**Hand-over after the visit to the model railway shop**

The shop wants a 1:80 model of a short wooden brake van: a planked goods van with a guard's compartment at one end and an arched roof. Its customers model country lines and can't find one. They will display it, or pull it in trains on indoor layouts in dry rooms. It is unpowered, and is sold as a kit to be put together with hobby tools. Expect 150 a year.

What they need:
- It runs on 16.5 mm two-rail track at 12 V without bridging the rails, with wheels to NEM 310, through curves of 500 mm radius.
- It couples to their other stock, which has HO knuckle couplers centred 9.9 mm above the rail, give or take 0.4 mm.
- Complete with couplers, it fits their wagon box, 80 x 36 x 45 mm inside.
- It weighs 35 to 50 g. Lighter wagons get pulled off in curves, and heavier ones tax their small engines.
- It takes a train's pull of 1 N, and a 10 N finger on top of the roof.
- All four wheels touch a flat plate within 0.2 mm.
- Owners can change a worn wheelset or coupler without harming glue or paint.
- Single boards, door frames and brake gear can be made out at arm's length.

Cost: the kit should cost us no more than 30 euros in parts and work, with at most 500 euros spent on tooling.

We are a small model and light-engineering shop. We have a lathe and mill, resin casting, 3D printers, laser cutting, a small press brake, wire and drilling jigs and a spray booth. Outside firms do injection moulding, photo-etching, lost-wax casting and plating, and the model trade sells us standard parts.

**Design reasoning**

**What the box, the coupler and the finger ask for**

The box is 80 mm long and a pair of stock knuckle couplers adds 8 to 10 mm, so the body can't be much over 70 mm. I take 60 x 26 mm, which is 4.8 x 2.1 m at full size, a short van. The box leaves 5 mm on each side of that for doors, rails and steps.

The loads are small but awkward. A 10 N finger over one axle puts 5 N on each of its two bearings. A pin-point axle runs in 60 degree cups, so each bearing is also pushed outward with 5 x tan 30° = 2.9 N. That sideways push decides the running gear.

**Walls built up in layers**

A moulded body would show the boards well, but its tool alone would far exceed 500 euros. One thick card wall with the bays engraved down to the boards needs no tool. It would mean burning away 619 mm² on each side, about 2 m of passes with a 0.3 mm line. Cutting the same five bays out of a separate layer takes 268 mm of cut.

So the walls are laser-cut card glued face to face. Each side has a plain lining, a planked skin and a framing skin, all 0.5 mm. The ends have two 0.5 mm layers and a 0.3 mm framing. Boards on sides and ends are engraved at 1.93 mm pitch, or 154 mm at full size, and those on the doors at 1.66 mm. Engraving lies on one face only, so planked sides, side framings, door frames and lower door rails are made in two hands.

The goods doors are glued shut. Each is a 1.5 mm boarded panel under a 0.5 mm frame, between an upper and a lower rail. The diagonal door bar reaches furthest out, 15.8 mm from the centre line.

**A plate that is both weight and backbone**

Without ballast the van would weigh under 19 g. A block in the guard's compartment would cure that, but the screws would still have to hold in card. I use a steel plate of 56 x 22.8 x 2.66 mm, glued on the floor. It weighs just over 25 g: (56 x 22.8 − 2 x 3 x 7) x 2.66 mm³ at 7.85 g/cm³, less holes and corners. It lies low and has threads for all six M1.6 screws.

The coupler screw passes through the 1.5 mm floor and has 2.0 mm of thread in the plate, so the train's pull goes into steel. The floor's underside is 11.7 mm above the rail, which puts the stock coupler box at its height without packing.

**Holding the wheelsets**

Card axleguards would be cheapest. A pair of 0.6 mm legs in 1 mm card, loaded 4.95 mm below the body's edge, would see 2.9 x 4.95 / (2 x 0.6 x 1²/6) = 72 MPa, more than card bears. In 0.76 mm brass the same legs see about 125 MPa from this push, and about 30 more from the upward 5 N, which acts 0.6 mm outside their middle. That is under two thirds of the yield, about 250 in quarter-hard sheet, which the order must name, even if the sloping stays carry nothing.

Springing the guards apart to change a wheelset doesn't work. The points reach (24 − 21.45)/2 = 1.3 mm past each cup's mouth, and a guard this short yields after a small fraction of that. Instead each side has a solebar with both axleguards in one piece, held by two screws. With four screws out, both solebars drop and let the wheelsets go. The leaf springs and axleboxes are card dummies glued to the solebar only. They stop 0.1 mm below the sides, so they come away with it.

The frame is rigid. With a 31 mm wheelbase, a 500 mm curve turns each wheelset 15.5/500 rad = 1.8 degrees to the rail. The flange is 5.2 mm long at rail height, so this uses 0.16 mm of the roughly 0.4 mm sideways play in the track, and pivoted axles would gain nothing. A wheelbase over 33 mm would bring the flanges under the solebar screws' heads. At 31 mm they clear by 1 mm and a screwdriver gets past.

**Getting four wheels onto one plane**

The solebar is laser-cut and folded once, over a mandrel. Its feet pass through notches in the floor and bear on the steel plate, so card thickness doesn't reach the wheels. Cup and screw holes are drilled after folding, in a jig that locates on the web and the feet. This keeps the fold's scatter out of wheel height and end play. The plate's holes are drilled and tapped in one jig, which sets both solebars parallel.

**Roof and finger**

The roof is 0.5 mm card curved to a 32.5 mm radius. Between the two cross walls it would span 39.6 mm unsupported. Three 1 mm ribs cut the longest gap to 9.3 mm, less than a fingertip's width. A rib bends at 10 x 23.5/4 / (8.4²/6) = 5 MPa, which is low. Its ends press harder: 5 N on 1.0 x 0.5 mm of lining is 10 MPa if roof and glue share nothing.

**Brakes that must not touch**

Shoes, hangers and linkage are card, joined by two brass wires across the van. The shoes stand 0.5 mm off the treads. The wires pass 0.75 mm from the flanges, so they can't bridge the wheels.

**What we buy**

A wheel or coupler mould doesn't pay at 150 a year. We buy 10.5 mm wheelsets to NEM 310 with plastic centres, 24 mm axles, brass bearing cups, boxed knuckle couplers and M1.6 x 6 screws.

**Building it**

1. Glue the plate to the floor, with two screws to align it. Add cross walls and side linings.
2. Add the end linings and planked ends, then the side skins, sills, doors and rails, then the end framing and posts.
3. Add the ribs, then the brake gear under the floor.
4. Paint the body with its threads plugged. Paint roof, trims and uncoupling levers apart and glue them on.
5. Glue cups, springs and axleboxes to the solebars and paint these with the cups plugged. Close them on the wheelsets and screw them up.
6. Screw on the couplers.

**Check against the brief**

- Box, 80 x 36 x 45 mm: met. 69.4 mm over opened knuckles, 31.6 mm over the door bars, 39.9 mm high.
- Mass, 35 to 50 g: met, 44 g.
- Coupler height, 9.9 ± 0.4 mm: met, 9.83 mm once the axles settle in their cups.
- NEM 310 wheels: met by the bought wheelsets, 14.5 mm back to back.
- 500 mm curves: met for the wheels. Between two of these vans each coupler turns 34/500 rad = 3.9 degrees, and it can swing 12. Much longer neighbours are to be tested, once the swing is worked out for the shop's longest wagon.
- 12 V: met. Plastic centres part every tyre from its axle.
- 1 N pull: met, about 1 MPa at the knuckle's 1.1 mm pin, and about 20 MPa in the coupler's screw if it takes all the bending. Acetal yields near 60, plain steel above 200.
- 10 N on the roof: along the ridge the axleguards hold. Over one rail at an axle, one bearing takes 5 x (1 + 8.25/12) = 8.4 N and its legs see about 260 MPa, past the yield, unless the stays help. Their share must be worked out, or the legs widened, before release. A finger well to one side, and the ribs' seats in the linings, are also to be tested; seats that crush need thicker ribs.
- Wheels flat within 0.2 mm: to be tested. It depends on the drill jigs, whose tolerances must first be added up, and so does the 0.25 mm end play, which also depends on the bought axles and cups.
- Changing wheelsets and couplers: met, with screws only.
- Hobby tools: met, as we send the roof curved and the metal bent, drilled and tapped. That leaves glue, paint and a screwdriver.
- Visible detail: boards, frames and brakes are all there; to be judged on a painted sample.
- Dry rooms: card suits them; warping is to be tested.
- 30 euros and 500 euros of tooling: not costed; parts, hours and jigs are still to be priced. Laser-cut card, simple jigs and stock running gear serve both.

Weak spots still open: a fall of about 10 cm onto a hard floor may bend an axleguard, by estimate, and it must then be unscrewed and straightened. The brake pull rod is only 0.45 mm wide and tears easily, even once it is in place. The windows have no glazing. The shop must be asked if it takes these; otherwise the guards need thicker brass, the rod more width and the windows clear sheet.

design.py (build123d, millimetres) builds the pieces and their assembly, and ends with product, the parts list, where each made piece names the folder of its shop programs. Its other words: bodies: what moves as one, the first standing still; joins: how the copies of a body hold; joints: a tree, each at 0 in the pose drawn; stops: copies that meet at the end of a range; rolls: how it runs on the floor; order: each copy with the way it comes from, and how far; show: about six seconds of the product at work; along: threaded on before the wire is fixed; yearly: how many are made in a year; spec: the ratings, loads, sizes and flows of such a product.

FILE: design.py
"""1:80 two-axle brake van: a laminated card body on screwed-on brass solebars and pin-point wheelsets, for 16.5 mm track."""
from math import asin, atan2, cos, degrees, dist, radians, sin, sqrt, tan

from build123d import *

# Card and wire. Each card piece is drawn flat, engraved face up; on walls its Y is the height over the table.
THIN, SKIN, BOARD, THICK, HEAVY = 0.3, 0.5, 1.0, 1.5, 2.0
GROOVE_W, BOLT_D = 0.3, 0.4  # the laser's engraved line comes out twice as wide as its 0.15 kerf
SLOT_PLAY = 0.25
WIRE, WIRE_HOLE, WIRE_BEND, STAND_OFF = 0.4, 0.6, 0.5, 0.6

# Body
LENGTH, WIDTH, BOTTOM, EAVE = 60, 26, 10.8, 36.6
END_X, SIDE_Y = LENGTH / 2 - THIN, WIDTH / 2  # faces of the end planks and of the side framing
FLOOR_X, FLOOR_Y = END_X - SKIN, SIDE_Y - 2 * SKIN
FLOOR_Z = 12.3  # underside of the floor
DECK = FLOOR_Z + THICK
CROSS_X, CROSS_TAB = 20.3, 6
RIB_X, RIB_Z = (-10, 0, 10), 31
BALLAST, BALLAST_WINDOW = (56, 22.8, 2.66), (3, 7)
ROOF_R, CROWN, ROOF_Y, TRIM_DEPTH = 32.5, 39.4, 13.4, 0.6  # on the roof's underside
ROOF_ANGLE, ROOF_LENGTH = 2 * degrees(asin(ROOF_Y / ROOF_R)), LENGTH + 2 * SKIN
PLANK_PITCH, SIDE_PLANK_Z, END_PLANK_Z = 1.93, 16.5, 13.8

# Sides; the far one mirrors the near one
SILL_Z, SILL_TOP, BAY_TOP = 13.4, 14.8, 35.7
SILL_X, SILL_LEG, FLANGE_H = 29.2, 1.4, 0.7
GUARD_POST, DOOR_POST, MID_POST, OUTER_POST, CORNER_POST, POST_W = -20.8, 8.3, 14.2, 21.2, 28.7, 1.1
GUARD_X, GUARD_W, GUARD_TOP, GUARD_HEAD, GUARD_PANEL, GUARD_PLANK_Z = -25.2, 6.7, 35.9, 35, 23.6, 16.6
GUARD_BOLTS, STRAP_Z = ((-21.3, 35.2), (-21.3, 36.2), (-27.2, 36.3), (-25.7, 36.3)), 34.6
WINDOW_Z, WINDOW_W, WINDOW_H = 28.6, 5.1, 8.9
PANE_W, PANE_H, SASH_BAR = 3.9, 3.6, 0.55
HANDRAIL_X, HANDRAIL_Z, HANDRAIL_SPAN = [GUARD_X + s * 3.8 for s in (-1, 1)], 23.7, 6.2
STEP_X, STEP_OUT = (SILL_LEG - SILL_X, -21.3), 2.5
SIDE_LABEL, SIDE_LABEL_AT, LABEL_RIM = (2.4, 2.6), (26.8, 19.8), 0.45

# Goods door
DOOR_W, DOOR_Z, DOOR_TOP, STILE, UPRIGHT_INSET = 16, 14.4, 35.2, 1.1, 0.4
PANEL_Z, PANEL_TOP, DOOR_PLANK_Z, DOOR_PITCH = 16, 34, 17.6, 1.66
PLATE_X, PLATE_Z, PLATE_TOP = 4, 15.5, 18.3
PLATE_BOLTS = ((4.6, 14.9), (6, 14.9), (7.4, 14.9), (7.4, 16.3), (7.4, 17.7))
ROLLER_X, ROLLER_D = 8.7, 1.2
ROLLER_Z = DOOR_Z + ROLLER_D / 2
GRIP_W, GRIP_Z, LATCH_Z = 0.5, (16.6, 20.7), 24.9
HASP_R, HASP_DROP = 0.5, 2.2
LATCH = ((0, 0.3), (-1.5, 0.3), (-1.5, -0.2), (-HASP_R, -0.3), (-2 * HASP_R, -HASP_DROP), (0, -HASP_DROP))
BAR_ENDS = ((STILE / 2 - DOOR_W / 2, 19.4), (-1.8, (DOOR_Z + PANEL_Z) / 2))
DOOR_LABEL, DOOR_LABEL_AT = (3.3, 2.3), (-2.7, 18.9)
UPPER_RAIL, LOWER_RAIL, RAIL_TOP = (-DOOR_W / 2, 24.2), (-9.4, 22.8), 36.4
RAIL_BOLT_X, RAIL_BOLT_PITCH, DOOR_STOP = -5.6, 7.8, 1

# Ends; the plain one repeats the guard's end without its window
STRIP_W = 1.4
GUSSET_Y, GUSSET_TOP, GUSSET_BOLTS = (8, 11.2), 36.8, ((8.6, 36.2), (9.5, 36.2))
HEADSTOCK_BOLTS = ((10.6, 11.3), (10.6, 12.9))
END_POST_Y, END_POST_DEPTH, END_POST_TIP, END_POST_KNEE = 4.8, 1.2, 0.75, 27
END_TAB_Z, END_TAB = (17, 29), 3
SURROUND, END_WINDOW = (6, 9.8), (4.9, 8.7)
STRIKER, STRIKER_Z = (6.6, 1.1), 13.2
BRACKETS = ((-8.6, 15.5), (-0.8, 16.6))  # across and up
BRACKET_PLATE, BRACKET_H, BRACKET_NOSE, BRACKET_TAB = (1.5, 2.5), 1.7, 0.6, 1.1
LEVER_OUT, LEVER_ROD, LEVER_ARM, LEVER_PAST, LEVER_DROOP = 1.5, 9.3, 1.7, 0.85, 50

# Stock wheelsets and bearing cups for 16.5 mm gauge: back-to-back and width to NEM 310, cones to NMRA RP-24.3
WHEELBASE, BACK_TO_BACK = 31, 14.5
TREAD_D, FLANGE_D, TYRE_W, TYRE_BORE = 10.5, 11.7, 2.8, 8.6
FLANGE_R, ROOT_R, TREAD_START, TREAD_CONE, EDGE = 0.3, 0.4, 0.8, 3, 0.1
RIM_D = TREAD_D - 2 * (TYRE_W - TREAD_START) * tan(radians(TREAD_CONE))
AXLE_X, AXLE_Z = (-WHEELBASE / 2, WHEELBASE / 2), FLANGE_D / 2
CENTRE_W, RIM_BORE, BOSS_D = 2.6, 7.6, 4.4
SPOKES, SPOKE_W, SPOKE_ROOT = 8, 1.0, 0.3
SPLIT, SPLIT_DEPTH = 0.4, 0.4  # each spoke is grooved, not slit through
AXLE_D, HUB_D, HUB_PROUD = 2, 3, 0.3
PRESS_CENTRE, PRESS_AXLE = 0.05, 0.01  # interference; the wheelsets come pressed together and gauged
AXLE_LENGTH, POINT_ANGLE, END_PLAY = 24, 50, 0.25
CUP_D, CUP_LENGTH, CUP_DEPTH, CUP_ANGLE, COLLAR_D, COLLAR_W = 2, 1.9, 1.4, 60, 3, 0.3
CUP_Y = (AXLE_LENGTH + END_PLAY) / 2 - CUP_DEPTH

# Solebars: two feet on each pass through the floor and are screwed to the ballast plate
BRASS, FOLD_R, FOOT_X, FOOT_Y = 0.76, 0.65, (10.5, 26.5), 6
FLOOR_GAP = 0.2  # room to the card, so that only the feet bear
SIDE_GAP = 0.1  # the springs' shoes stand clear of the sides and come off with the solebars
CUP_HOLE, SPRING_HOLE = 2.05, 2.2
SOLEBAR_Y = CUP_Y + COLLAR_W  # the inner face, on which the cups' collars seat
SPRING_Y, WEB_TOP = SOLEBAR_Y + BRASS, FLOOR_Z - FLOOR_GAP

# Axleguards, springs and brakes
HORN_X, HORN_W, KEEPER_X, KEEPER_Z, STAY_X = 1.95, 0.6, 2.25, 3.2, (1.75, 6)
SPRING_R, SPRING_Z, LEAF = 10, 9.4, 0.55
LEAF_ANGLES = (27, 23, 17, 11)
SHOE_X, SHOE_Z, SHOE_PAD = (4.2, 6.5), (9.9, 10.5), 1.6
BOX_W, LID_W, BOX_H, GUIDE_W, BUCKLE_W = 2.6, 2, 3, 3.2, 1.3
BRAKE_Y, BRAKE_ARC, BRAKE_HEAD, BRAKE_BOSS = 8.7, 19, (1.6, 1.7), 0.8
BRAKE_GAP = 0.5  # keeps cut shoes off the treads
BEAM_X, BEAM_Z, BEAM_EYE = 8.7, 5.6, 1.4
HANGER_X, HANGER_KNEE, HANGER_W, ROD_W = 7.2, 9.1, 0.6, 0.45
LEVER_FOOT = (-8.2, 2.5)
CRANK_AT, CRANK_Y, CRANK_TOP, CRANK_BOSS = (-25.4, 6.7), 4, (-26.7, -20.9), 0.8
FLOOR_TAB, RAIL_DEPTH = 4, 1

# Couplers: centre 9.9 over the rail, to NMRA S-2
COUPLER_Z = (FLANGE_D - TREAD_D) / 2 + 9.9
PIVOT_X, GEAR_W, GEAR_H, GEAR_MOUTH = 24, 6, 2.5, 5.9
GEAR_TOP = FLOOR_Z - COUPLER_Z
GEAR_WALL, GEAR_POST = 0.45, 2.8
SHANK_W, SWING, KNUCKLE_AT, KNUCKLE_OPEN = 2, 12, (8.8, -1.4), 40
HEAD_H, KNUCKLE_H, ARM_Y = 3, 4, 2.5
HEAD = ((7, -1), (7.5, -2), (8.7, -2), (8.7, -0.9), (8.1, -0.6), (8.1, 1.6), (8.4, 2), (9.3, 2.1), (9.3, ARM_Y), (8, ARM_Y), (7.3, 1.8), (7, 1))
KNUCKLE = ((9, -1.9), (10, -1.9), (10.2, -0.2), (9.7, 0.5), (9.2, 0.5), (9.3, -0.6), (9, -1.1))

# Screws: M1.6, three in a row under each end, for the coupler and both solebars
SCREW_D, SCREW_HOLE, FOOT_HOLE, FOOT_SCREW_Y = 1.6, 1.8, 1.7, 8.4
COUPLER_SCREWS = [(s * PIVOT_X, 0) for s in (-1, 1)]
FOOT_SCREWS = [(x, s * FOOT_SCREW_Y) for x, _ in COUPLER_SCREWS for s in (-1, 1)]

ON_FLOOR = (Align.CENTER, Align.CENTER, Align.MIN)


def span(x0, x1, y0, y1, mode=Mode.ADD):
    """A rectangle between its limits."""
    with Locations(((x0 + x1) / 2, (y0 + y1) / 2)):
        Rectangle(abs(x1 - x0), abs(y1 - y0), mode=mode)


def bar(a, b, width):
    """A round-ended bar from a to b."""
    SlotCenterPoint((Vector(a) + Vector(b)) / 2, b, width)


def holes(d, *places):
    with Locations(*places):
        Circle(d / 2, mode=Mode.SUBTRACT)


def slots(w, h, *places):
    """Slots for tabs of w x h."""
    with Locations(*places):
        Rectangle(w + SLOT_PLAY, h + SLOT_PLAY, mode=Mode.SUBTRACT)


def arch(radius=ROOF_R, mode=Mode.INTERSECT):
    """A cut that follows the roof."""
    with Locations((0, CROWN - ROOF_R)):
        Circle(radius, mode=mode)


def arch_z(y, radius=ROOF_R):
    """The height of the roof's arc at y from the centre line."""
    return CROWN - ROOF_R + sqrt(radius ** 2 - y ** 2)


def window(x, w=WINDOW_W, h=WINDOW_H):
    with Locations((x, WINDOW_Z)):
        Rectangle(w, h, mode=Mode.SUBTRACT)


def panes(x):
    with Locations((x, WINDOW_Z)), GridLocations(0, PANE_H + SASH_BAR, 1, 2):
        Rectangle(PANE_W, PANE_H, mode=Mode.SUBTRACT)


def run(*points):
    """An engraved line through the points."""
    return Wire.make_polygon(points, close=False)


def rings(d, places):
    """Engraved circles."""
    return [Wire.make_circle(d / 2, Plane(origin=place)) for place in places]


def bolts(places):
    return rings(BOLT_D - GROOVE_W, places)


def planks(x0, x1, lowest, count, pitch=PLANK_PITCH):
    return [run((x0, lowest + i * pitch), (x1, lowest + i * pitch)) for i in range(count)]


def engrave(lines, thickness):
    """Sinks a groove along each line into the upper face; a bolt's tiny circle becomes a dimple."""
    with BuildSketch(Plane.XY.offset(thickness)) as grooves:
        for line in lines:
            if line.length < BOLT_D:
                with Locations(line.edge().arc_center):
                    Circle(BOLT_D / 2)
            else:
                trace(line, GROOVE_W)
    extrude(grooves.sketch, min(thickness / 4, 0.3), dir=(0, 0, -1), mode=Mode.SUBTRACT)


def far_hand(shape):
    return mirror(shape, Plane.YZ)


# ---- Floor and what it carries

def make_floor():
    with BuildPart() as floor:
        with BuildSketch():
            Rectangle(2 * FLOOR_X, 2 * FLOOR_Y)
            for sx in (-1, 1):
                for sy in (-1, 1):
                    span(sx * (FOOT_X[0] - FLOOR_GAP), sx * (FOOT_X[1] + FLOOR_GAP), sy * (FOOT_Y - FLOOR_GAP), sy * FLOOR_Y, Mode.SUBTRACT)
            holes(SCREW_HOLE, *COUPLER_SCREWS)
            slots(BOARD, CROSS_TAB, (-CROSS_X, 0), (CROSS_X, 0))
            slots(FLOOR_TAB, BOARD, *[(0, s * (BRAKE_Y + BOARD / 2)) for s in (-1, 1)])
            slots(FLOOR_TAB, BOARD, (sum(CRANK_TOP) / 2, CRANK_Y + BOARD / 2))
        extrude(amount=THICK)
    return floor.part


def make_cross_wall():  # stands on the ballast plate, its tongue passing through that into the floor
    with BuildPart() as wall:
        with BuildSketch():
            span(SKIN - FLOOR_Y, FLOOR_Y - SKIN, DECK + BALLAST[2], CROWN + 1)
            arch()
            span(-CROSS_TAB / 2, CROSS_TAB / 2, FLOOR_Z, DECK + BALLAST[2])
        extrude(amount=BOARD)
    return wall.part


def ballast_blank():
    RectangleRounded(*BALLAST[:2], 2)
    with Locations((-CROSS_X, 0), (CROSS_X, 0)):
        Rectangle(*BALLAST_WINDOW, mode=Mode.SUBTRACT)


def make_ballast():  # tapped for all six screws
    with BuildPart() as plate:
        with BuildSketch():
            ballast_blank()
            holes(SCREW_D, *COUPLER_SCREWS, *FOOT_SCREWS)
        extrude(amount=BALLAST[2])
    return plate.part


# ---- Sides

def make_side_lining():
    with BuildPart() as lining:
        with BuildSketch():
            span(SKIN - FLOOR_X, FLOOR_X - SKIN, DECK, arch_z(FLOOR_Y))
            window(GUARD_X)
            for x in RIB_X:
                span(x - (BOARD + SLOT_PLAY) / 2, x + (BOARD + SLOT_PLAY) / 2, RIB_Z, CROWN, Mode.SUBTRACT)
        extrude(amount=SKIN)
    return lining.part


def side_blank():
    """The outline that planks and framing share, notched for the step and pierced for the handrails."""
    span(-END_X, END_X, BOTTOM, EAVE)
    span(*STEP_X, BOTTOM, BOTTOM + SKIN, Mode.SUBTRACT)
    holes(WIRE_HOLE, *[(x, HANDRAIL_Z + s * HANDRAIL_SPAN / 2) for x in HANDRAIL_X for s in (-1, 1)])


def side_planks_lines():
    return planks(GUARD_POST, CORNER_POST, SIDE_PLANK_Z, 10)


def make_side_planks():
    with BuildPart() as side:
        with BuildSketch():
            side_blank()
            panes(GUARD_X)
        extrude(amount=SKIN)
        engrave(side_planks_lines(), SKIN)
    return side.part


def side_framing_lines():
    """The guard's door: its edge, head rail, boarded panel and bolts, and the joints of the frame above it."""
    def portal(width, top):
        left, right = GUARD_X - width / 2, GUARD_X + width / 2
        return run((left, SILL_TOP), (left, top), (right, top), (right, SILL_TOP))
    return [portal(GUARD_W, GUARD_TOP), portal(WINDOW_W, GUARD_PANEL), portal(PANE_W, GUARD_PANEL - (WINDOW_W - PANE_W) / 2),
            run((GUARD_X - GUARD_W / 2, GUARD_HEAD), (GUARD_X + GUARD_W / 2, GUARD_HEAD)),
            run((-END_X, GUARD_TOP), (GUARD_X - GUARD_W / 2, GUARD_TOP)), run((GUARD_X + GUARD_W / 2, STRAP_Z), (GUARD_POST, STRAP_Z)),
            *planks(GUARD_X - PANE_W / 2, GUARD_X + PANE_W / 2, GUARD_PLANK_Z, 4, DOOR_PITCH), *bolts(GUARD_BOLTS)]


def make_side_framing():
    with BuildPart() as framing:
        with BuildSketch():
            side_blank()
            window(GUARD_X)
            for bay in ((GUARD_POST, -MID_POST - POST_W), (-MID_POST, -DOOR_POST), (DOOR_POST, MID_POST),
                        (MID_POST + POST_W, OUTER_POST), (OUTER_POST + POST_W, CORNER_POST)):
                span(*bay, SILL_TOP, BAY_TOP, Mode.SUBTRACT)
        extrude(amount=SKIN)
        engrave(side_framing_lines(), SKIN)
    return framing.part


def make_sill():
    """Side sill, end brackets and the solebar's lower flange."""
    with BuildPart() as sill:
        with BuildSketch():
            span(-SILL_X, SILL_X, BOTTOM, SILL_TOP)
            span(SILL_LEG - SILL_X, SILL_X - SILL_LEG, BOTTOM + FLANGE_H, SILL_Z, Mode.SUBTRACT)
            span(*STEP_X, BOTTOM, SILL_Z, Mode.SUBTRACT)
        extrude(amount=SKIN)
    return sill.part


def make_step():
    with BuildPart() as step:
        Box(STEP_X[1] - STEP_X[0], SIDE_Y + STEP_OUT - FLOOR_Y, SKIN, align=(Align.MIN,) * 3)
    return step.part


def label_holder_lines(size):
    x, y = size[0] / 2 - LABEL_RIM, size[1] / 2 - LABEL_RIM
    return [run((-x, y), (-x, -y), (x, -y), (x, y))]


def make_label_holder(size):
    with BuildPart() as holder:
        Box(*size, SKIN, align=ON_FLOOR)
        engrave(label_holder_lines(size), SKIN)
    return holder.part


def bent_wire(*corners):
    with BuildPart() as wire:
        with BuildLine() as path:
            FilletPolyline(*corners, radius=WIRE_BEND)
        with BuildSketch(Plane(path.wire() @ 0, z_dir=path.wire() % 0)):
            Circle(WIRE / 2)
        sweep()
    return wire.part


def staple(length, sunk):
    return bent_wire((-length / 2, 0, -sunk), (-length / 2, 0, STAND_OFF), (length / 2, 0, STAND_OFF), (length / 2, 0, -sunk))


def make_handrail():
    return staple(HANDRAIL_SPAN, 2 * SKIN)


# ---- Goods doors

def door_planks_lines():
    return planks(STILE - DOOR_W / 2, DOOR_W / 2 - STILE, DOOR_PLANK_Z, 10, DOOR_PITCH)


def make_door_planks():
    with BuildPart() as door:
        with BuildSketch():
            span(-DOOR_W / 2, DOOR_W / 2, SILL_TOP, DOOR_TOP)
        extrude(amount=THICK)
        engrave(door_planks_lines(), THICK)
    return door.part


def door_frame_lines():
    """Ends of the middle upright, corner plates with their bolts, rollers with their hubs and the edge of the grip."""
    edge, panel = DOOR_W / 2, DOOR_W / 2 - STILE
    lines = [run((-edge, GRIP_Z[0]), (-edge, GRIP_Z[1]))]
    for root, tip in ((PANEL_Z, DOOR_Z + UPRIGHT_INSET), (PANEL_TOP, DOOR_TOP - UPRIGHT_INSET)):
        lines += [run((-STILE / 2, root), (-STILE / 2, tip), (STILE / 2, tip), (STILE / 2, root))]
    for s in (-1, 1):
        lines += [run((s * edge, DOOR_Z), (s * edge, DOOR_Z + ROLLER_D)),
                  run((s * PLATE_X, DOOR_Z), (s * PLATE_X, PLATE_Z), (s * panel, PLATE_Z), (s * panel, PANEL_Z)),
                  run((s * panel, PLATE_TOP), (s * edge, PLATE_TOP)),
                  *bolts([(s * x, z) for x, z in (*PLATE_BOLTS, (ROLLER_X, ROLLER_Z))])]
    return lines


def make_door_frame():
    with BuildPart() as frame:
        with BuildSketch():
            span(-DOOR_W / 2, DOOR_W / 2, DOOR_Z, DOOR_TOP)
            span(-DOOR_W / 2 - GRIP_W, -DOOR_W / 2, *GRIP_Z)
            with Locations((-DOOR_W / 2, LATCH_Z)):  # hook and hanging hasp
                Polygon(*LATCH, align=None)
                with Locations((-HASP_R, -HASP_DROP)):
                    Circle(HASP_R)
            for s in (-1, 1):
                span(s * STILE / 2, s * (DOOR_W / 2 - STILE), PANEL_Z, PANEL_TOP, Mode.SUBTRACT)
                bar((s * (ROLLER_X - ROLLER_D), ROLLER_Z), (s * ROLLER_X, ROLLER_Z), ROLLER_D)
            holes(WIRE_HOLE, *BAR_ENDS)
        extrude(amount=SKIN)
        engrave(door_frame_lines(), SKIN)
    return frame.part


def make_door_bar():
    return staple(dist(*BAR_ENDS), SKIN)


def make_upper_rail():
    with BuildPart() as rail:
        with BuildSketch():
            span(*UPPER_RAIL, DOOR_TOP, RAIL_TOP)
        extrude(amount=HEAVY)
    return rail.part


def lower_rail_lines():
    return bolts([(RAIL_BOLT_X + i * RAIL_BOLT_PITCH, (SILL_Z + DOOR_Z) / 2) for i in range(4)])


def make_lower_rail():
    with BuildPart() as rail:
        with BuildSketch():
            span(*LOWER_RAIL, SILL_Z, DOOR_Z)
            span(LOWER_RAIL[1] - DOOR_STOP, LOWER_RAIL[1], DOOR_Z, ROLLER_Z)
        extrude(amount=THICK)
        engrave(lower_rail_lines(), THICK)
    return rail.part


# ---- Ends and roof

def make_end_lining(guard=False):
    with BuildPart() as lining:
        with BuildSketch():
            span(-FLOOR_Y, FLOOR_Y, DECK, CROWN + 1)
            arch()
            if guard:
                panes(0)
        extrude(amount=SKIN)
    return lining.part


def end_planks_lines(guard=False):
    edge, frame = SIDE_Y - STRIP_W, SURROUND[0] / 2
    heads = bolts([(s * y, z) for s in (-1, 1) for y, z in HEADSTOCK_BOLTS])
    if not guard:
        return heads + planks(-edge, edge, END_PLANK_Z, 12)
    beside, above = (END_PLANK_Z + row * PLANK_PITCH for row in (5, 11))
    return heads + planks(-edge, edge, END_PLANK_Z, 5) + planks(-edge, -frame, beside, 6) + planks(frame, edge, beside, 6) + planks(-edge, edge, above, 1)


def make_end_planks(guard=False):
    with BuildPart() as end:
        with BuildSketch():
            span(-FLOOR_Y, FLOOR_Y, BOTTOM, CROWN + 1)
            arch()
            span(-(GEAR_W + SLOT_PLAY) / 2, (GEAR_W + SLOT_PLAY) / 2, BOTTOM, FLOOR_Z, Mode.SUBTRACT)
            slots(BOARD, END_TAB, *[(s * END_POST_Y, z) for s in (-1, 1) for z in END_TAB_Z])
            slots(SKIN, BRACKET_TAB, *BRACKETS)
            if guard:
                window(0, *END_WINDOW)
        extrude(amount=SKIN)
        engrave(end_planks_lines(guard), SKIN)
    return end.part


def end_framing_lines():
    """The bolted gussets in the gable's corners."""
    return [line for s in (-1, 1) for line in (run((s * GUSSET_Y[0], BAY_TOP), (s * GUSSET_Y[0], GUSSET_TOP), (s * GUSSET_Y[1], GUSSET_TOP)),
                                               *bolts([(s * y, z) for y, z in GUSSET_BOLTS]))]


def make_end_framing():
    """Gable and corner strips."""
    with BuildPart() as framing:
        with BuildSketch():
            span(-SIDE_Y, SIDE_Y, BOTTOM, CROWN + 1)
            arch()
            span(STRIP_W - SIDE_Y, SIDE_Y - STRIP_W, BOTTOM, BAY_TOP, Mode.SUBTRACT)
        extrude(amount=THIN)
        engrave(end_framing_lines(), THIN)
    return framing.part

def make_window_surround():
    with BuildPart() as surround:
        with BuildSketch():
            Rectangle(*SURROUND)
            Rectangle(*END_WINDOW, mode=Mode.SUBTRACT)
        extrude(amount=THIN)
    return surround.part


def make_end_post():
    """X is the depth out from the planks; the top steps over the gable and ends under the trim."""
    top = arch_z(END_POST_Y + BOARD / 2, ROOF_R - TRIM_DEPTH)
    with BuildPart() as post:
        with BuildSketch():
            Polygon((0, BOTTOM), (END_POST_DEPTH, BOTTOM), (END_POST_DEPTH, END_POST_KNEE), (END_POST_TIP, top),
                    (THIN, top), (THIN, BAY_TOP), (0, BAY_TOP), align=None)
            for z in END_TAB_Z:
                span(-SKIN, 0, z - END_TAB / 2, z + END_TAB / 2)
        extrude(amount=BOARD)
    return post.part


def make_striker():
    with BuildPart() as striker:
        Box(*STRIKER, BOARD, align=ON_FLOOR)
    return striker.part


def make_bracket_plate():
    with BuildPart() as plate:
        with BuildSketch():
            Rectangle(*BRACKET_PLATE)
            slots(SKIN, BRACKET_TAB, (0, 0))
        extrude(amount=THIN)
    return plate.part


def make_lever_bracket():
    with BuildPart() as bracket:
        with BuildSketch() as outline:
            span(THIN, LEVER_OUT + BRACKET_NOSE, -BRACKET_H / 2, BRACKET_H / 2)
            fillet(outline.vertices().group_by(Axis.X)[-1], BRACKET_NOSE)
            span(-SKIN, THIN, -BRACKET_TAB / 2, BRACKET_TAB / 2)
            holes(WIRE_HOLE, (LEVER_OUT, 0))
        extrude(amount=SKIN)
    return bracket.part


def make_uncoupling_lever():
    return bent_wire((-LEVER_ROD, 0, 0), (0, 0, 0), (0, 0, LEVER_ARM))


def roof_band(inner, outer):
    """A strip of the roof's arc, about the arc's centre."""
    trace(Edge.make_circle((inner + outer) / 2, start_angle=90 - ROOF_ANGLE / 2, end_angle=90 + ROOF_ANGLE / 2), outer - inner)


def make_roof():
    with BuildPart() as roof:
        with BuildSketch(Plane.YZ):
            roof_band(ROOF_R, ROOF_R + SKIN)
        extrude(amount=ROOF_LENGTH / 2, both=True)
    return roof.part


def make_roof_rib():  # lies in notches of the side linings
    with BuildPart() as rib:
        with BuildSketch():
            span(-FLOOR_Y, FLOOR_Y, RIB_Z, CROWN + 1)
            arch()
        extrude(amount=BOARD)
    return rib.part


def make_roof_trim():
    with BuildPart() as trim:
        with BuildSketch():
            roof_band(ROOF_R - TRIM_DEPTH, ROOF_R)
        extrude(amount=SKIN)
    return trim.part


# ---- Underframe

def solebar_web():
    """The side beam with both W-shaped axleguards."""
    span(-FOOT_X[1], FOOT_X[1], BOTTOM, WEB_TOP)
    for x in AXLE_X:
        span(x - HORN_X, x + HORN_X, KEEPER_Z, BOTTOM)
        span(x - HORN_X + HORN_W, x + HORN_X - HORN_W, AXLE_Z + BOX_H / 2, BOTTOM, Mode.SUBTRACT)
        span(x - KEEPER_X, x + KEEPER_X, KEEPER_Z, KEEPER_Z + HORN_W)
        for s in (-1, 1):
            bar((x + s * STAY_X[0], KEEPER_Z + HORN_W), (x + s * STAY_X[1], BOTTOM + HORN_W / 2), HORN_W)


def make_solebar():
    """Folded brass, with a foot over each axleguard. With four screws out, both solebars drop from the body and let the wheelsets go."""
    with BuildPart() as solebar:
        with BuildSketch(Plane.YZ.offset(FOOT_X[0])):
            with BuildLine():
                FilletPolyline((WEB_TOP, BRASS / 2), (DECK - BRASS / 2, BRASS / 2), (DECK - BRASS / 2, FOOT_Y - SOLEBAR_Y), radius=FOLD_R + BRASS / 2)
            trace(line_width=BRASS)
        extrude(amount=FOOT_X[1] - FOOT_X[0])
        with Locations(Plane.XZ.offset(-DECK)), Locations((PIVOT_X, FOOT_SCREW_Y - SOLEBAR_Y)):
            Hole(FOOT_HOLE / 2)
        mirror(about=Plane.YZ)
        with BuildSketch():
            solebar_web()
            holes(CUP_HOLE, *[(x, AXLE_Z) for x in AXLE_X])
        extrude(amount=BRASS)
    return solebar.part


def leaf_arc(radius, half_angle):
    return Edge.make_circle(radius, Plane(origin=(0, SPRING_Z + SPRING_R)), 270 - half_angle, 270 + half_angle)


def leaf_spring_lines():
    return [Wire([leaf_arc(SPRING_R + i * LEAF, angle)]) for i, angle in enumerate(LEAF_ANGLES) if i]


def make_leaf_spring():
    """A dummy spring with its two shoes and the axlebox guide, located by the bearing cup."""
    with BuildPart() as spring:
        with BuildSketch():
            for i, angle in enumerate(LEAF_ANGLES):
                trace(leaf_arc(SPRING_R + (i + 0.5) * LEAF, angle), LEAF)
            for s in (-1, 1):
                span(s * SHOE_X[0], s * SHOE_X[1], *SHOE_Z)
                span(s * SHOE_X[0], s * (SHOE_X[0] + SHOE_PAD), SHOE_Z[1], BOTTOM - SIDE_GAP)
            span(-GUIDE_W / 2, GUIDE_W / 2, KEEPER_Z + HORN_W, SPRING_Z - (len(LEAF_ANGLES) - 1) * LEAF)
            holes(SPRING_HOLE, (0, AXLE_Z))
        extrude(amount=BOARD)
        engrave(leaf_spring_lines(), BOARD)
    return spring.part


def make_axlebox():
    """The box and the spring's buckle."""
    with BuildPart() as box:
        with BuildSketch():
            Rectangle(BOX_W, BOX_H)
            span(-BUCKLE_W / 2, BUCKLE_W / 2, 0, SPRING_Z - AXLE_Z)
        extrude(amount=SKIN)
    return box.part


def make_axlebox_lid():
    with BuildPart() as lid:
        Box(LID_W, BOX_H, SKIN, align=ON_FLOOR)
    return lid.part


def floor_rail(x0, x1, tab=True):
    """The strip by which a hanging piece is glued under the floor."""
    span(x0, x1, FLOOR_Z - RAIL_DEPTH, FLOOR_Z)
    if tab:
        span((x0 + x1 - FLOOR_TAB) / 2, (x0 + x1 + FLOOR_TAB) / 2, FLOOR_Z, DECK)


def brake_hangers_lines():
    return rings(BRAKE_BOSS, [(s * BEAM_X, BEAM_Z) for s in (-1, 1)])


def make_brake_hangers():
    """The two shoes of one side, on their hangers; two layers make each side."""
    with BuildPart() as hangers:
        with BuildSketch():
            wheel = Plane(origin=(WHEELBASE / 2, AXLE_Z))
            trace(Edge.make_circle(TREAD_D / 2 + BRAKE_GAP + HANGER_W / 2, wheel, 180 - BRAKE_ARC, 180 + BRAKE_ARC), HANGER_W)
            with Locations((BEAM_X, BEAM_Z)):
                RectangleRounded(*BRAKE_HEAD, HANGER_W)
            bar((BEAM_X, BEAM_Z), (HANGER_X, HANGER_KNEE), HANGER_W)
            bar((HANGER_X, HANGER_KNEE), (HANGER_X, FLOOR_Z - RAIL_DEPTH), HANGER_W)
            holes(WIRE_HOLE, (BEAM_X, BEAM_Z))
            mirror(about=Plane.YZ)
            floor_rail(-BEAM_X, BEAM_X)
        extrude(amount=SKIN)
        engrave(brake_hangers_lines(), SKIN)
    return hangers.part


def make_brake_beam():
    with BuildPart() as beam:
        Cylinder(WIRE / 2, 2 * (BRAKE_Y + BOARD))
    return beam.part


def make_brake_linkage():
    """Two levers and the pull rod between them, on the centre line."""
    with BuildPart() as linkage:
        with BuildSketch():
            floor_rail(-BEAM_X - HANGER_W, BEAM_X + HANGER_W, tab=False)
            for x in (-BEAM_X, BEAM_X):
                bar((x, FLOOR_Z - RAIL_DEPTH), (x, BEAM_Z), HANGER_W)
                with Locations((x, BEAM_Z)):
                    Circle(BEAM_EYE / 2)
            bar((-BEAM_X, BEAM_Z), LEVER_FOOT, HANGER_W)
            bar(LEVER_FOOT, (BEAM_X, BEAM_Z), ROD_W)
            holes(WIRE_HOLE, (-BEAM_X, BEAM_Z), (BEAM_X, BEAM_Z))
        extrude(amount=SKIN)
    return linkage.part


def make_crank_bracket():
    """The V that carries the hand brake's crank, under the guard."""
    with BuildPart() as bracket:
        with BuildSketch():
            floor_rail(CRANK_TOP[0] - ROD_W, CRANK_TOP[1] + ROD_W)
            for x in CRANK_TOP:
                bar(CRANK_AT, (x, FLOOR_Z - RAIL_DEPTH / 2), ROD_W)
            with Locations(CRANK_AT):
                Circle(CRANK_BOSS / 2)
        extrude(amount=BOARD)
    return bracket.part


# ---- Bought wheelsets and cups: axis along z, a wheel's back at z = 0

def make_tyre():
    bore, rim, tip = TYRE_BORE / 2, RIM_D / 2, FLANGE_D / 2
    with BuildPart() as tyre:
        with BuildSketch(Plane.XZ) as section:
            Polygon((bore, 0), (tip, 0), (tip, 2 * FLANGE_R), (TREAD_D / 2, TREAD_START), (rim, TYRE_W - EDGE), (rim - EDGE, TYRE_W),
                    (bore, TYRE_W), align=None)
            fillet(section.vertices().group_by(Axis.X)[-2], ROOT_R)
            fillet(section.vertices().group_by(Axis.X)[-1], FLANGE_R)
        revolve(axis=Axis.Z)
    return tyre.part


def make_wheel_centre():
    """Eight split spokes; the plastic insulates the tyre from the axle."""
    middle, length = (RIM_BORE + BOSS_D) / 4, (RIM_BORE - BOSS_D) / 2
    with BuildSketch() as openings:
        Circle(RIM_BORE / 2)
        Circle(BOSS_D / 2, mode=Mode.SUBTRACT)
        with PolarLocations(middle, SPOKES):
            Rectangle(2 * length, SPOKE_W, mode=Mode.SUBTRACT)
        fillet(openings.vertices(), SPOKE_ROOT)
    with BuildPart() as centre:
        Cylinder((TYRE_BORE + PRESS_CENTRE) / 2, CENTRE_W, align=ON_FLOOR)
        extrude(openings.sketch, CENTRE_W, mode=Mode.SUBTRACT)
        with BuildSketch(Plane.XY.offset(CENTRE_W)), PolarLocations(middle, SPOKES):
            SlotOverall(length + SPLIT, SPLIT)
        extrude(amount=-SPLIT_DEPTH, mode=Mode.SUBTRACT)
        Hole((HUB_D - PRESS_CENTRE) / 2)
    return centre.part


def make_hub():
    with BuildPart() as hub:
        with Locations((0, 0, -HUB_PROUD)):
            Cylinder(HUB_D / 2, HUB_PROUD + CENTRE_W, align=ON_FLOOR)
        Hole((AXLE_D - PRESS_AXLE) / 2)
    return hub.part


def make_axle():
    point = AXLE_LENGTH / 2 - AXLE_D / 2 / tan(radians(POINT_ANGLE / 2))
    with BuildPart() as axle:
        with BuildSketch(Plane.XZ):
            Polygon((0, 0), (AXLE_D / 2, 0), (AXLE_D / 2, point), (0, AXLE_LENGTH / 2), align=None)
            mirror(about=Plane.XZ)
        revolve(axis=Axis.Z)
    return axle.part


def make_bearing():
    mouth = CUP_DEPTH * tan(radians(CUP_ANGLE / 2))
    with BuildPart() as cup:
        with BuildSketch(Plane.XZ):
            Polygon((mouth, 0), (COLLAR_D / 2, 0), (COLLAR_D / 2, COLLAR_W), (CUP_D / 2, COLLAR_W), (CUP_D / 2, CUP_LENGTH),
                    (0, CUP_LENGTH), (0, CUP_DEPTH), align=None)
        revolve(axis=Axis.Z)
    return cup.part


# ---- Bought couplers and screws. The coupler's origin is its pivot, at knuckle height; +x points outward.

def make_coupler_box():
    mouth = GEAR_MOUTH * tan(radians(SWING)) + SHANK_W / 2 / cos(radians(SWING))
    with BuildPart() as box:
        with BuildSketch(Plane.XY.offset(GEAR_TOP)):
            span(-GEAR_W / 2, GEAR_MOUTH, -GEAR_W / 2, GEAR_W / 2)
        extrude(amount=-GEAR_H)
        with BuildSketch(Plane.XY.offset(GEAR_TOP - GEAR_WALL)):
            span(-mouth, GEAR_MOUTH, -mouth, mouth)
            holes(GEAR_POST, (0, 0))
        extrude(amount=2 * GEAR_WALL - GEAR_H, mode=Mode.SUBTRACT)
        Hole(SCREW_HOLE / 2)
    return box.part


def make_coupler():
    """Shank and head; the centring and knuckle springs lie inside the unit"""
    with BuildPart() as coupler:
        with BuildSketch(Plane.XY.offset(GEAR_TOP - GEAR_H / 2)):
            Circle(2.1)
            span(0, 7.5, -SHANK_W / 2, SHANK_W / 2)
            holes(GEAR_POST + 0.1, (0, 0))
        extrude(amount=GEAR_H / 2 - GEAR_WALL - 0.05, both=True)
        with BuildSketch():
            Polygon(*HEAD, align=None)
            holes(1.2, KNUCKLE_AT)
        extrude(amount=HEAD_H / 2, both=True)
        with BuildSketch(Plane.XZ.offset(-ARM_Y)), Locations((8.6, 0)), GridLocations(0, 1.2, 1, 2):  # pockets in the guard arm
            RectangleRounded(0.9, 0.9, 0.25)
        extrude(amount=0.3, mode=Mode.SUBTRACT)
        with Locations((7.8, 0, HEAD_H / 2)):  # lock lifter
            Cylinder(0.3, 0.6, align=ON_FLOOR)
    return coupler.part


def make_knuckle():
    with BuildPart() as knuckle:
        with BuildSketch():
            with Locations(KNUCKLE_AT):
                Circle(0.55)
            Polygon(*KNUCKLE, align=None)
        extrude(amount=KNUCKLE_H / 2, both=True)
    return knuckle.part


def make_screw():
    with BuildPart() as screw:
        Cylinder(1.6, 1.3, align=ON_FLOOR)
        fillet(screw.edges().sort_by(Axis.Z)[-1], 0.7)
        Cylinder(SCREW_D / 2, 6, align=(Align.CENTER, Align.CENTER, Align.MAX))
        with BuildSketch(Plane.XY.offset(1.3)):
            Rectangle(1.6, 0.4)
            Rectangle(0.4, 1.6)
        extrude(amount=-0.7, mode=Mode.SUBTRACT)
    return screw.part


# ---- Places. Copy 1 lies on the near side or at the guard's end, copy 2 opposite.

UPRIGHT, ABOUT = Rot(90, 0, 0), Rot(0, 0, 180)
ENDS = (ABOUT, Location())


def near(y, x=0, z=0):
    """Flat on the near side, its back at y from the centre line."""
    return Pos(x, -y, z) * UPRIGHT


def turned(y, x=0, z=0):
    """On both sides, the same face outward."""
    return [near(y, x, z), ABOUT * near(y, -x, z)]


def flipped(y, thickness, x=0, z=0):
    """On both sides, the same edge toward the guard."""
    return [near(y, x, z), near(-y - thickness, x, z)]


def on_ends(x, across=0, z=0):
    return [end * Pos(x, across, z) * Rot(0, 0, 90) * UPRIGHT for end in ENDS]


def at_wheels(y, z=AXLE_Z):
    return [place for x in AXLE_X for place in turned(y, x, z)]


DOOR_Y = SIDE_Y + THICK
BAR_AT = Vector(BAR_ENDS[0]) / 2 + Vector(BAR_ENDS[1]) / 2
BAR_SLOPE = degrees(atan2(BAR_ENDS[1][1] - BAR_ENDS[0][1], BAR_ENDS[1][0] - BAR_ENDS[0][0]))
LEVER_SLOPE = degrees(atan2(BRACKETS[1][1] - BRACKETS[0][1], BRACKETS[1][0] - BRACKETS[0][0]))
LEVER_PLACE = Rot(0, 0, LEVER_SLOPE) * Pos(LEVER_PAST, 0, 0) * Rot(LEVER_DROOP, 0, 0)
COUPLERS = [end * Pos(PIVOT_X, 0, COUPLER_Z) for end in ENDS]
SCREW_SEATS = [(*at, FLOOR_Z - GEAR_H) for at in COUPLER_SCREWS] + [(*at, DECK - BRASS) for at in FOOT_SCREWS]

if __name__ == "__main__":
    side_planks, side_framing, door_frame, lower_rail = make_side_planks(), make_side_framing(), make_door_frame(), make_lower_rail()
    assembly = Compound(children=[
        Pos(0, 0, FLOOR_Z) * make_floor(),  # Floor-1
        Pos(0, 0, DECK) * make_ballast(),  # Ballast-1
        *[p * make_cross_wall() for p in on_ends(CROSS_X - BOARD / 2)],  # Cross wall
        *[p * make_side_lining() for p in flipped(FLOOR_Y - SKIN, SKIN)],  # Side lining
        near(FLOOR_Y) * side_planks,  # Near planks-1
        ABOUT * near(FLOOR_Y) * far_hand(side_planks),  # Far planks-1
        near(SIDE_Y - SKIN) * side_framing,  # Near framing-1
        ABOUT * near(SIDE_Y - SKIN) * far_hand(side_framing),  # Far framing-1
        *[p * make_sill() for p in flipped(SIDE_Y, SKIN)],  # Sill
        *[Pos(STEP_X[0], y, BOTTOM) * make_step() for y in (-SIDE_Y - STEP_OUT, FLOOR_Y)],  # Step
        *[p * Rot(0, 0, 90) * make_handrail() for x in HANDRAIL_X for p in turned(SIDE_Y, x, HANDRAIL_Z)],  # Handrail
        *[p * make_label_holder(SIDE_LABEL) for p in turned(SIDE_Y - SKIN, *SIDE_LABEL_AT)],  # Side label holder
        *[p * make_door_planks() for p in turned(SIDE_Y)],  # Door planks
        near(DOOR_Y) * door_frame,  # Near door frame-1
        ABOUT * near(DOOR_Y) * far_hand(door_frame),  # Far door frame-1
        *[p * Rot(0, 0, s * BAR_SLOPE) * make_door_bar() for p, s in zip(turned(DOOR_Y + SKIN, BAR_AT.X, BAR_AT.Y), (1, -1))],  # Door bar
        *[p * make_label_holder(DOOR_LABEL) for p in turned(DOOR_Y, *DOOR_LABEL_AT)],  # Door label holder
        *[p * make_upper_rail() for p in flipped(SIDE_Y, HEAVY)],  # Upper rail
        near(SIDE_Y + SKIN) * lower_rail,  # Near lower rail-1
        ABOUT * near(SIDE_Y + SKIN) * far_hand(lower_rail),  # Far lower rail-1
        on_ends(FLOOR_X - SKIN)[0] * make_end_lining(guard=True),  # Guard end lining-1
        on_ends(FLOOR_X - SKIN)[1] * make_end_lining(),  # Plain end lining-1
        on_ends(FLOOR_X)[0] * make_end_planks(guard=True),  # Guard end planks-1
        on_ends(FLOOR_X)[1] * make_end_planks(),  # Plain end planks-1
        *[p * make_end_framing() for p in on_ends(END_X)],  # End framing
        on_ends(END_X, 0, WINDOW_Z)[0] * make_window_surround(),  # Window surround-1
        *[end * near(s * END_POST_Y - BOARD / 2, END_X) * make_end_post() for s in (-1, 1) for end in ENDS],  # End post
        *[p * make_striker() for p in on_ends(END_X, 0, STRIKER_Z)],  # Striker
        *[p * make_bracket_plate() for y, z in BRACKETS for p in on_ends(END_X, y, z)],  # Bracket plate
        *[end * near(-y - SKIN / 2, END_X, z) * make_lever_bracket() for y, z in BRACKETS for end in ENDS],  # Lever bracket
        *[p * LEVER_PLACE * make_uncoupling_lever() for p in on_ends(END_X + LEVER_OUT, *BRACKETS[1])],  # Uncoupling lever
        Pos(0, 0, CROWN - ROOF_R) * make_roof(),  # Roof-1
        *[on_ends(x - BOARD / 2)[1] * make_roof_rib() for x in RIB_X],  # Roof rib
        *[p * make_roof_trim() for p in on_ends(LENGTH / 2, 0, CROWN - ROOF_R)],  # Roof trim
        *[p * make_solebar() for p in turned(SOLEBAR_Y)],  # Solebar
        *[p * make_bearing() for p in at_wheels(CUP_Y)],  # Bearing
        *[p * make_leaf_spring() for p in at_wheels(SPRING_Y, 0)],  # Leaf spring
        *[p * make_axlebox() for p in at_wheels(SPRING_Y + BOARD)],  # Axlebox
        *[p * make_axlebox_lid() for p in at_wheels(SPRING_Y + BOARD + SKIN)],  # Axlebox lid
        *[p * make_brake_hangers() for y in (BRAKE_Y, BRAKE_Y + SKIN) for p in turned(y)],  # Brake hangers
        *[near(0, x, BEAM_Z) * make_brake_beam() for x in (-BEAM_X, BEAM_X)],  # Brake beam
        near(-SKIN / 2) * make_brake_linkage(),  # Brake linkage-1
        near(-CRANK_Y - BOARD) * make_crank_bracket(),  # Crank bracket-1
        *[near(0, x, AXLE_Z) * make_axle() for x in AXLE_X],  # Axle
        *[p * make_hub() for p in at_wheels(BACK_TO_BACK / 2)],  # Hub
        *[p * make_wheel_centre() for p in at_wheels(BACK_TO_BACK / 2)],  # Wheel centre
        *[p * make_tyre() for p in at_wheels(BACK_TO_BACK / 2)],  # Tyre
        *[p * make_coupler_box() for p in COUPLERS],  # Coupler box
        *[p * make_coupler() for p in COUPLERS],  # Coupler
        *[p * make_knuckle() for p in COUPLERS],  # Knuckle
        *[Pos(x, y, z) * Rot(180, 0, 0) * make_screw() for x, y, z in SCREW_SEATS],  # Screw
    ])

# ---- The product

# Doors, springs, brakes and uncoupling levers are fixed scale details; only wheelsets and couplers move.
# Body, roof, levers and solebars are painted apart, but each piece lists the coat as its own
BLACK, BROWN, GREY = "#32353e paint", "#4d3d37 paint", "#a9a6a6 paint"
COUPLER = {"bought": "HO knuckle coupler in draft gear box, self-centring, sprung knuckle", "finish": "#3a3b40 plastic", "material": "acetal (POM)"}
WHEELSET = {"bought": "HO insulated split-spoke wheelset 10.5 mm, NEM 310, 24 mm pin-point axle", "finish": "nickel silver", "material": "nickel silver"}

def made(material, finish, *names):
    return {name: {"folder": name.lower().replace(" ", "_"), "material": material, "finish": finish} for name in names}


def copies(name, count=2):
    return [f"{name}-{i + 1}" for i in range(count)]


def put(way, *names):
    """One step for each copy, all from the same side."""
    return [{"put": [name], "from": way, "travel": 30} for name in names]


UP, DOWN = [0, 0, 1], [0, 0, -1]
glued, pressed, bodies, joints, stops = [], [], {"van": []}, [], []
wall_steps, end_steps, side_steps, trim_steps, solebar_steps, wheel_steps, coupler_steps = [], [], [], [], [], [], []


def glue(steps, way, *pairs):
    """Each copy comes from one side, and is glued to those named after it."""
    for piece, *seats in pairs:
        steps += put(way, piece)
        glued.extend([piece, seat] for seat in seats)


# Each end: its wheelset, its wall and its coupler
for n, name, end, s in ((1, "front", "Guard", -1), (2, "rear", "Plain", 1)):
    bodies[f"{name} wheelset"] = [f"Axle-{n}"] + [f"{piece}-{k}" for piece in ("Hub", "Wheel centre", "Tyre") for k in (2 * n - 1, 2 * n)]
    for k in (2 * n - 1, 2 * n):
        pressed += [[f"Hub-{k}", f"Axle-{n}"], [f"Wheel centre-{k}", f"Hub-{k}"], [f"Tyre-{k}", f"Wheel centre-{k}"]]
    wheel_steps += [{"put": bodies[f"{name} wheelset"], "from": [0, 1, 0], "travel": 30}]
    bodies[f"{name} coupler"], bodies[f"{name} knuckle"] = [f"Coupler-{n}"], [f"Knuckle-{n}"]
    joints += [{"name": f"{name} axle", "type": "hinge", "on": "van", "moves": f"{name} wheelset", "at": [s * WHEELBASE / 2, 0, AXLE_Z], "axis": [0, 1, 0]},
               {"name": f"{name} swing", "type": "hinge", "on": "van", "moves": f"{name} coupler", "at": [s * PIVOT_X, 0, COUPLER_Z], "axis": UP, "range": [-SWING, SWING]},
               {"name": f"{name} knuckle", "type": "hinge", "on": f"{name} coupler", "moves": f"{name} knuckle", "axis": DOWN, "range": [0, KNUCKLE_OPEN],
                "at": [s * (PIVOT_X + KNUCKLE_AT[0]), s * KNUCKLE_AT[1], COUPLER_Z]}]
    stops += [{"joint": f"{name} swing", "at": at, "between": [f"Coupler-{n}", f"Coupler box-{n}"]} for at in (-SWING, SWING)]
    lining, skin, framing, out = f"{end} end lining-1", f"{end} end planks-1", f"End framing-{n}", [s, 0, 0]
    glued += [[f"Cross wall-{n}", piece] for piece in ("Floor-1", "Ballast-1", *copies("Side lining"))]
    glue(wall_steps, UP, (lining, "Floor-1", *copies("Side lining")))
    glue(wall_steps, out, (skin, lining, "Floor-1"))
    glue(end_steps, out, (framing, skin, "Near framing-1", "Far framing-1"), (f"Striker-{n}", skin))
    for k in (n, n + 2):
        glue(end_steps, out, (f"End post-{k}", skin), (f"Bracket plate-{k}", skin), (f"Lever bracket-{k}", f"Bracket plate-{k}"))
    glue(trim_steps, [0, s * cos(radians(LEVER_SLOPE)), sin(radians(LEVER_SLOPE))], (f"Uncoupling lever-{n}", f"Lever bracket-{n}", f"Lever bracket-{n + 2}"))
    glue(trim_steps, out, (f"Roof trim-{n}", framing, "Roof-1"))
    coupler_steps += [{"put": [f"Coupler box-{n}", f"Coupler-{n}", f"Knuckle-{n}"], "from": DOWN, "travel": 15}, *put(DOWN, f"Screw-{n}")]

# Each side: its wall, its door and its solebar, into which the cups are glued up to their collars
for n, hand, s in ((1, "Near", -1), (2, "Far", 1)):
    skin, framing, door, frame, out = f"{hand} planks-1", f"{hand} framing-1", f"Door planks-{n}", f"{hand} door frame-1", [0, s, 0]
    glue(side_steps, out, (skin, f"Side lining-{n}", "Floor-1"), (framing, skin), (f"Sill-{n}", framing), (f"Step-{n}", framing, skin),
         (door, framing), (f"Upper rail-{n}", framing), (f"{hand} lower rail-1", f"Sill-{n}"), (frame, door),
         (f"Door label holder-{n}", door), (f"Side label holder-{n}", skin), (f"Door bar-{n}", frame))
    steps = [{"put": [f"Solebar-{n}"]}]
    for k in (n, n + 2):
        glued += [[f"Brake hangers-{k}", "Floor-1"]]
        glue(side_steps, out, (f"Handrail-{k}", framing))
        glue(steps, [0, -s, 0], (f"Bearing-{k}", f"Solebar-{n}"))
        glue(steps, out, (f"Leaf spring-{k}", f"Solebar-{n}"), (f"Axlebox-{k}", f"Leaf spring-{k}"), (f"Axlebox lid-{k}", f"Axlebox-{k}"))
    solebar_steps += [{"group": f"{hand.lower()} solebar", "steps": steps}]
    glued += [[f"Side lining-{n}", "Floor-1"], [f"Brake hangers-{n}", f"Brake hangers-{n + 2}"]]
    glued += [[f"Brake beam-{n}", piece] for piece in ("Brake linkage-1", *copies("Brake hangers", 4))]

glued += [[piece, "Floor-1"] for piece in ("Ballast-1", "Brake linkage-1", "Crank bracket-1")] + [["Window surround-1", "Guard end planks-1"]]
glued += [["Roof-1", piece] for piece in (*copies("Cross wall"), *copies("Side lining"), "Guard end planks-1", "Plain end planks-1")]
glued += [[rib, piece] for rib in copies("Roof rib", 3) for piece in ("Roof-1", *copies("Side lining"))]

product = {
    "name": "1:80 two-axle brake van",
    "yearly": 150,
    "pieces": {
        **made("card", BLACK, "Floor", "Cross wall", "Side lining", "Near planks", "Far planks", "Near framing", "Far framing", "Sill", "Step",
               "Side label holder", "Door planks", "Near door frame", "Far door frame", "Door label holder", "Upper rail",
               "Near lower rail", "Far lower rail", "Guard end lining", "Plain end lining", "Striker", "Bracket plate", "Lever bracket",
               "Leaf spring", "Axlebox", "Axlebox lid", "Brake hangers", "Brake linkage", "Crank bracket", "Roof rib"),
        **made("card", BROWN, "Guard end planks", "Plain end planks", "End framing", "Window surround", "End post", "Roof trim"),
        **made("card", GREY, "Roof"),
        **made("brass C260", BLACK, "Solebar", "Handrail", "Door bar", "Brake beam"),
        **made("brass C260", GREY, "Uncoupling lever"),
        **made("mild steel S235", "zinc steel", "Ballast"),
        "Bearing": {"bought": "top-hat pin-point axle bearing 2 mm", "finish": "brass", "material": "brass C360"},
        "Axle": WHEELSET, "Hub": WHEELSET, "Tyre": WHEELSET, "Wheel centre": {**WHEELSET, "finish": "#2b2a2a plastic", "material": "PA6"},
        "Coupler box": COUPLER, "Coupler": COUPLER, "Knuckle": COUPLER,
        "Screw": {"bought": "ISO7045 M1.6x6", "finish": "blackened steel"},
    },
    "bodies": bodies,
    "joins": [[*pair, "glue"] for pair in glued] + [[*pair, "press"] for pair in pressed],
    "joints": joints,
    "stops": stops,
    "rolls": {"along": [1, 0, 0], "wheels": [["front axle", "Tyre-1"], ["rear axle", "Tyre-3"]]},
    "order": [
        {"put": ["Floor-1"]},
        *put(UP, "Ballast-1", *copies("Cross wall"), *copies("Side lining")),  # two screws align the plate while its glue sets
        *wall_steps, *side_steps, *end_steps, *put([-1, 0, 0], "Window surround-1"), *put(UP, *copies("Roof rib", 3)),
        {"group": "brakes", "steps": [{"put": ["Brake linkage-1"]}, *put([0, -1, 0], *copies("Brake beam"), "Brake hangers-1", "Brake hangers-3"),
                                      *put([0, 1, 0], "Brake hangers-2", "Brake hangers-4")]},
        *put(DOWN, "@brakes", "Crank bracket-1"),
        *put(UP, "Roof-1"), *trim_steps,  # on the painted body
        *solebar_steps,  # painted with their cups plugged, then closed on the wheelsets
        {"group": "running gear", "steps": [{"put": ["@near solebar"]}, *wheel_steps, *put([0, 1, 0], "@far solebar")]},
        *put(DOWN, "@running gear", *copies("Screw", 6)[2:]), *coupler_steps,
    ],
    "spec": {"size": [68, 32, 40], "grams": 44,  # loads: the pull of a train, and a finger on the roof, midway or over an axle
             "loads": [*[{"on": f"Knuckle-{n}", "newtons": 1, "way": [s, 0, 0]} for n, s in ((1, -1), (2, 1))],
                       *[{"on": "Roof-1", "newtons": 10, "way": DOWN, "at": [x, 0, CROWN + SKIN]} for x in (0, AXLE_X[0])]]},
    "show": [{"move": {"roll": -35}, "seconds": 2},
             {"move": {"front knuckle": KNUCKLE_OPEN, "rear knuckle": KNUCKLE_OPEN}, "seconds": 0.5},
             {"move": {"front knuckle": 0, "rear knuckle": 0}, "seconds": 0.3},
             {"move": {"front swing": SWING, "rear swing": -SWING}, "seconds": 0.5},
             {"move": {"front swing": -SWING, "rear swing": SWING}, "seconds": 0.7},
             {"move": {"roll": 0, "front swing": 0, "rear swing": 0}, "seconds": 2}],
}
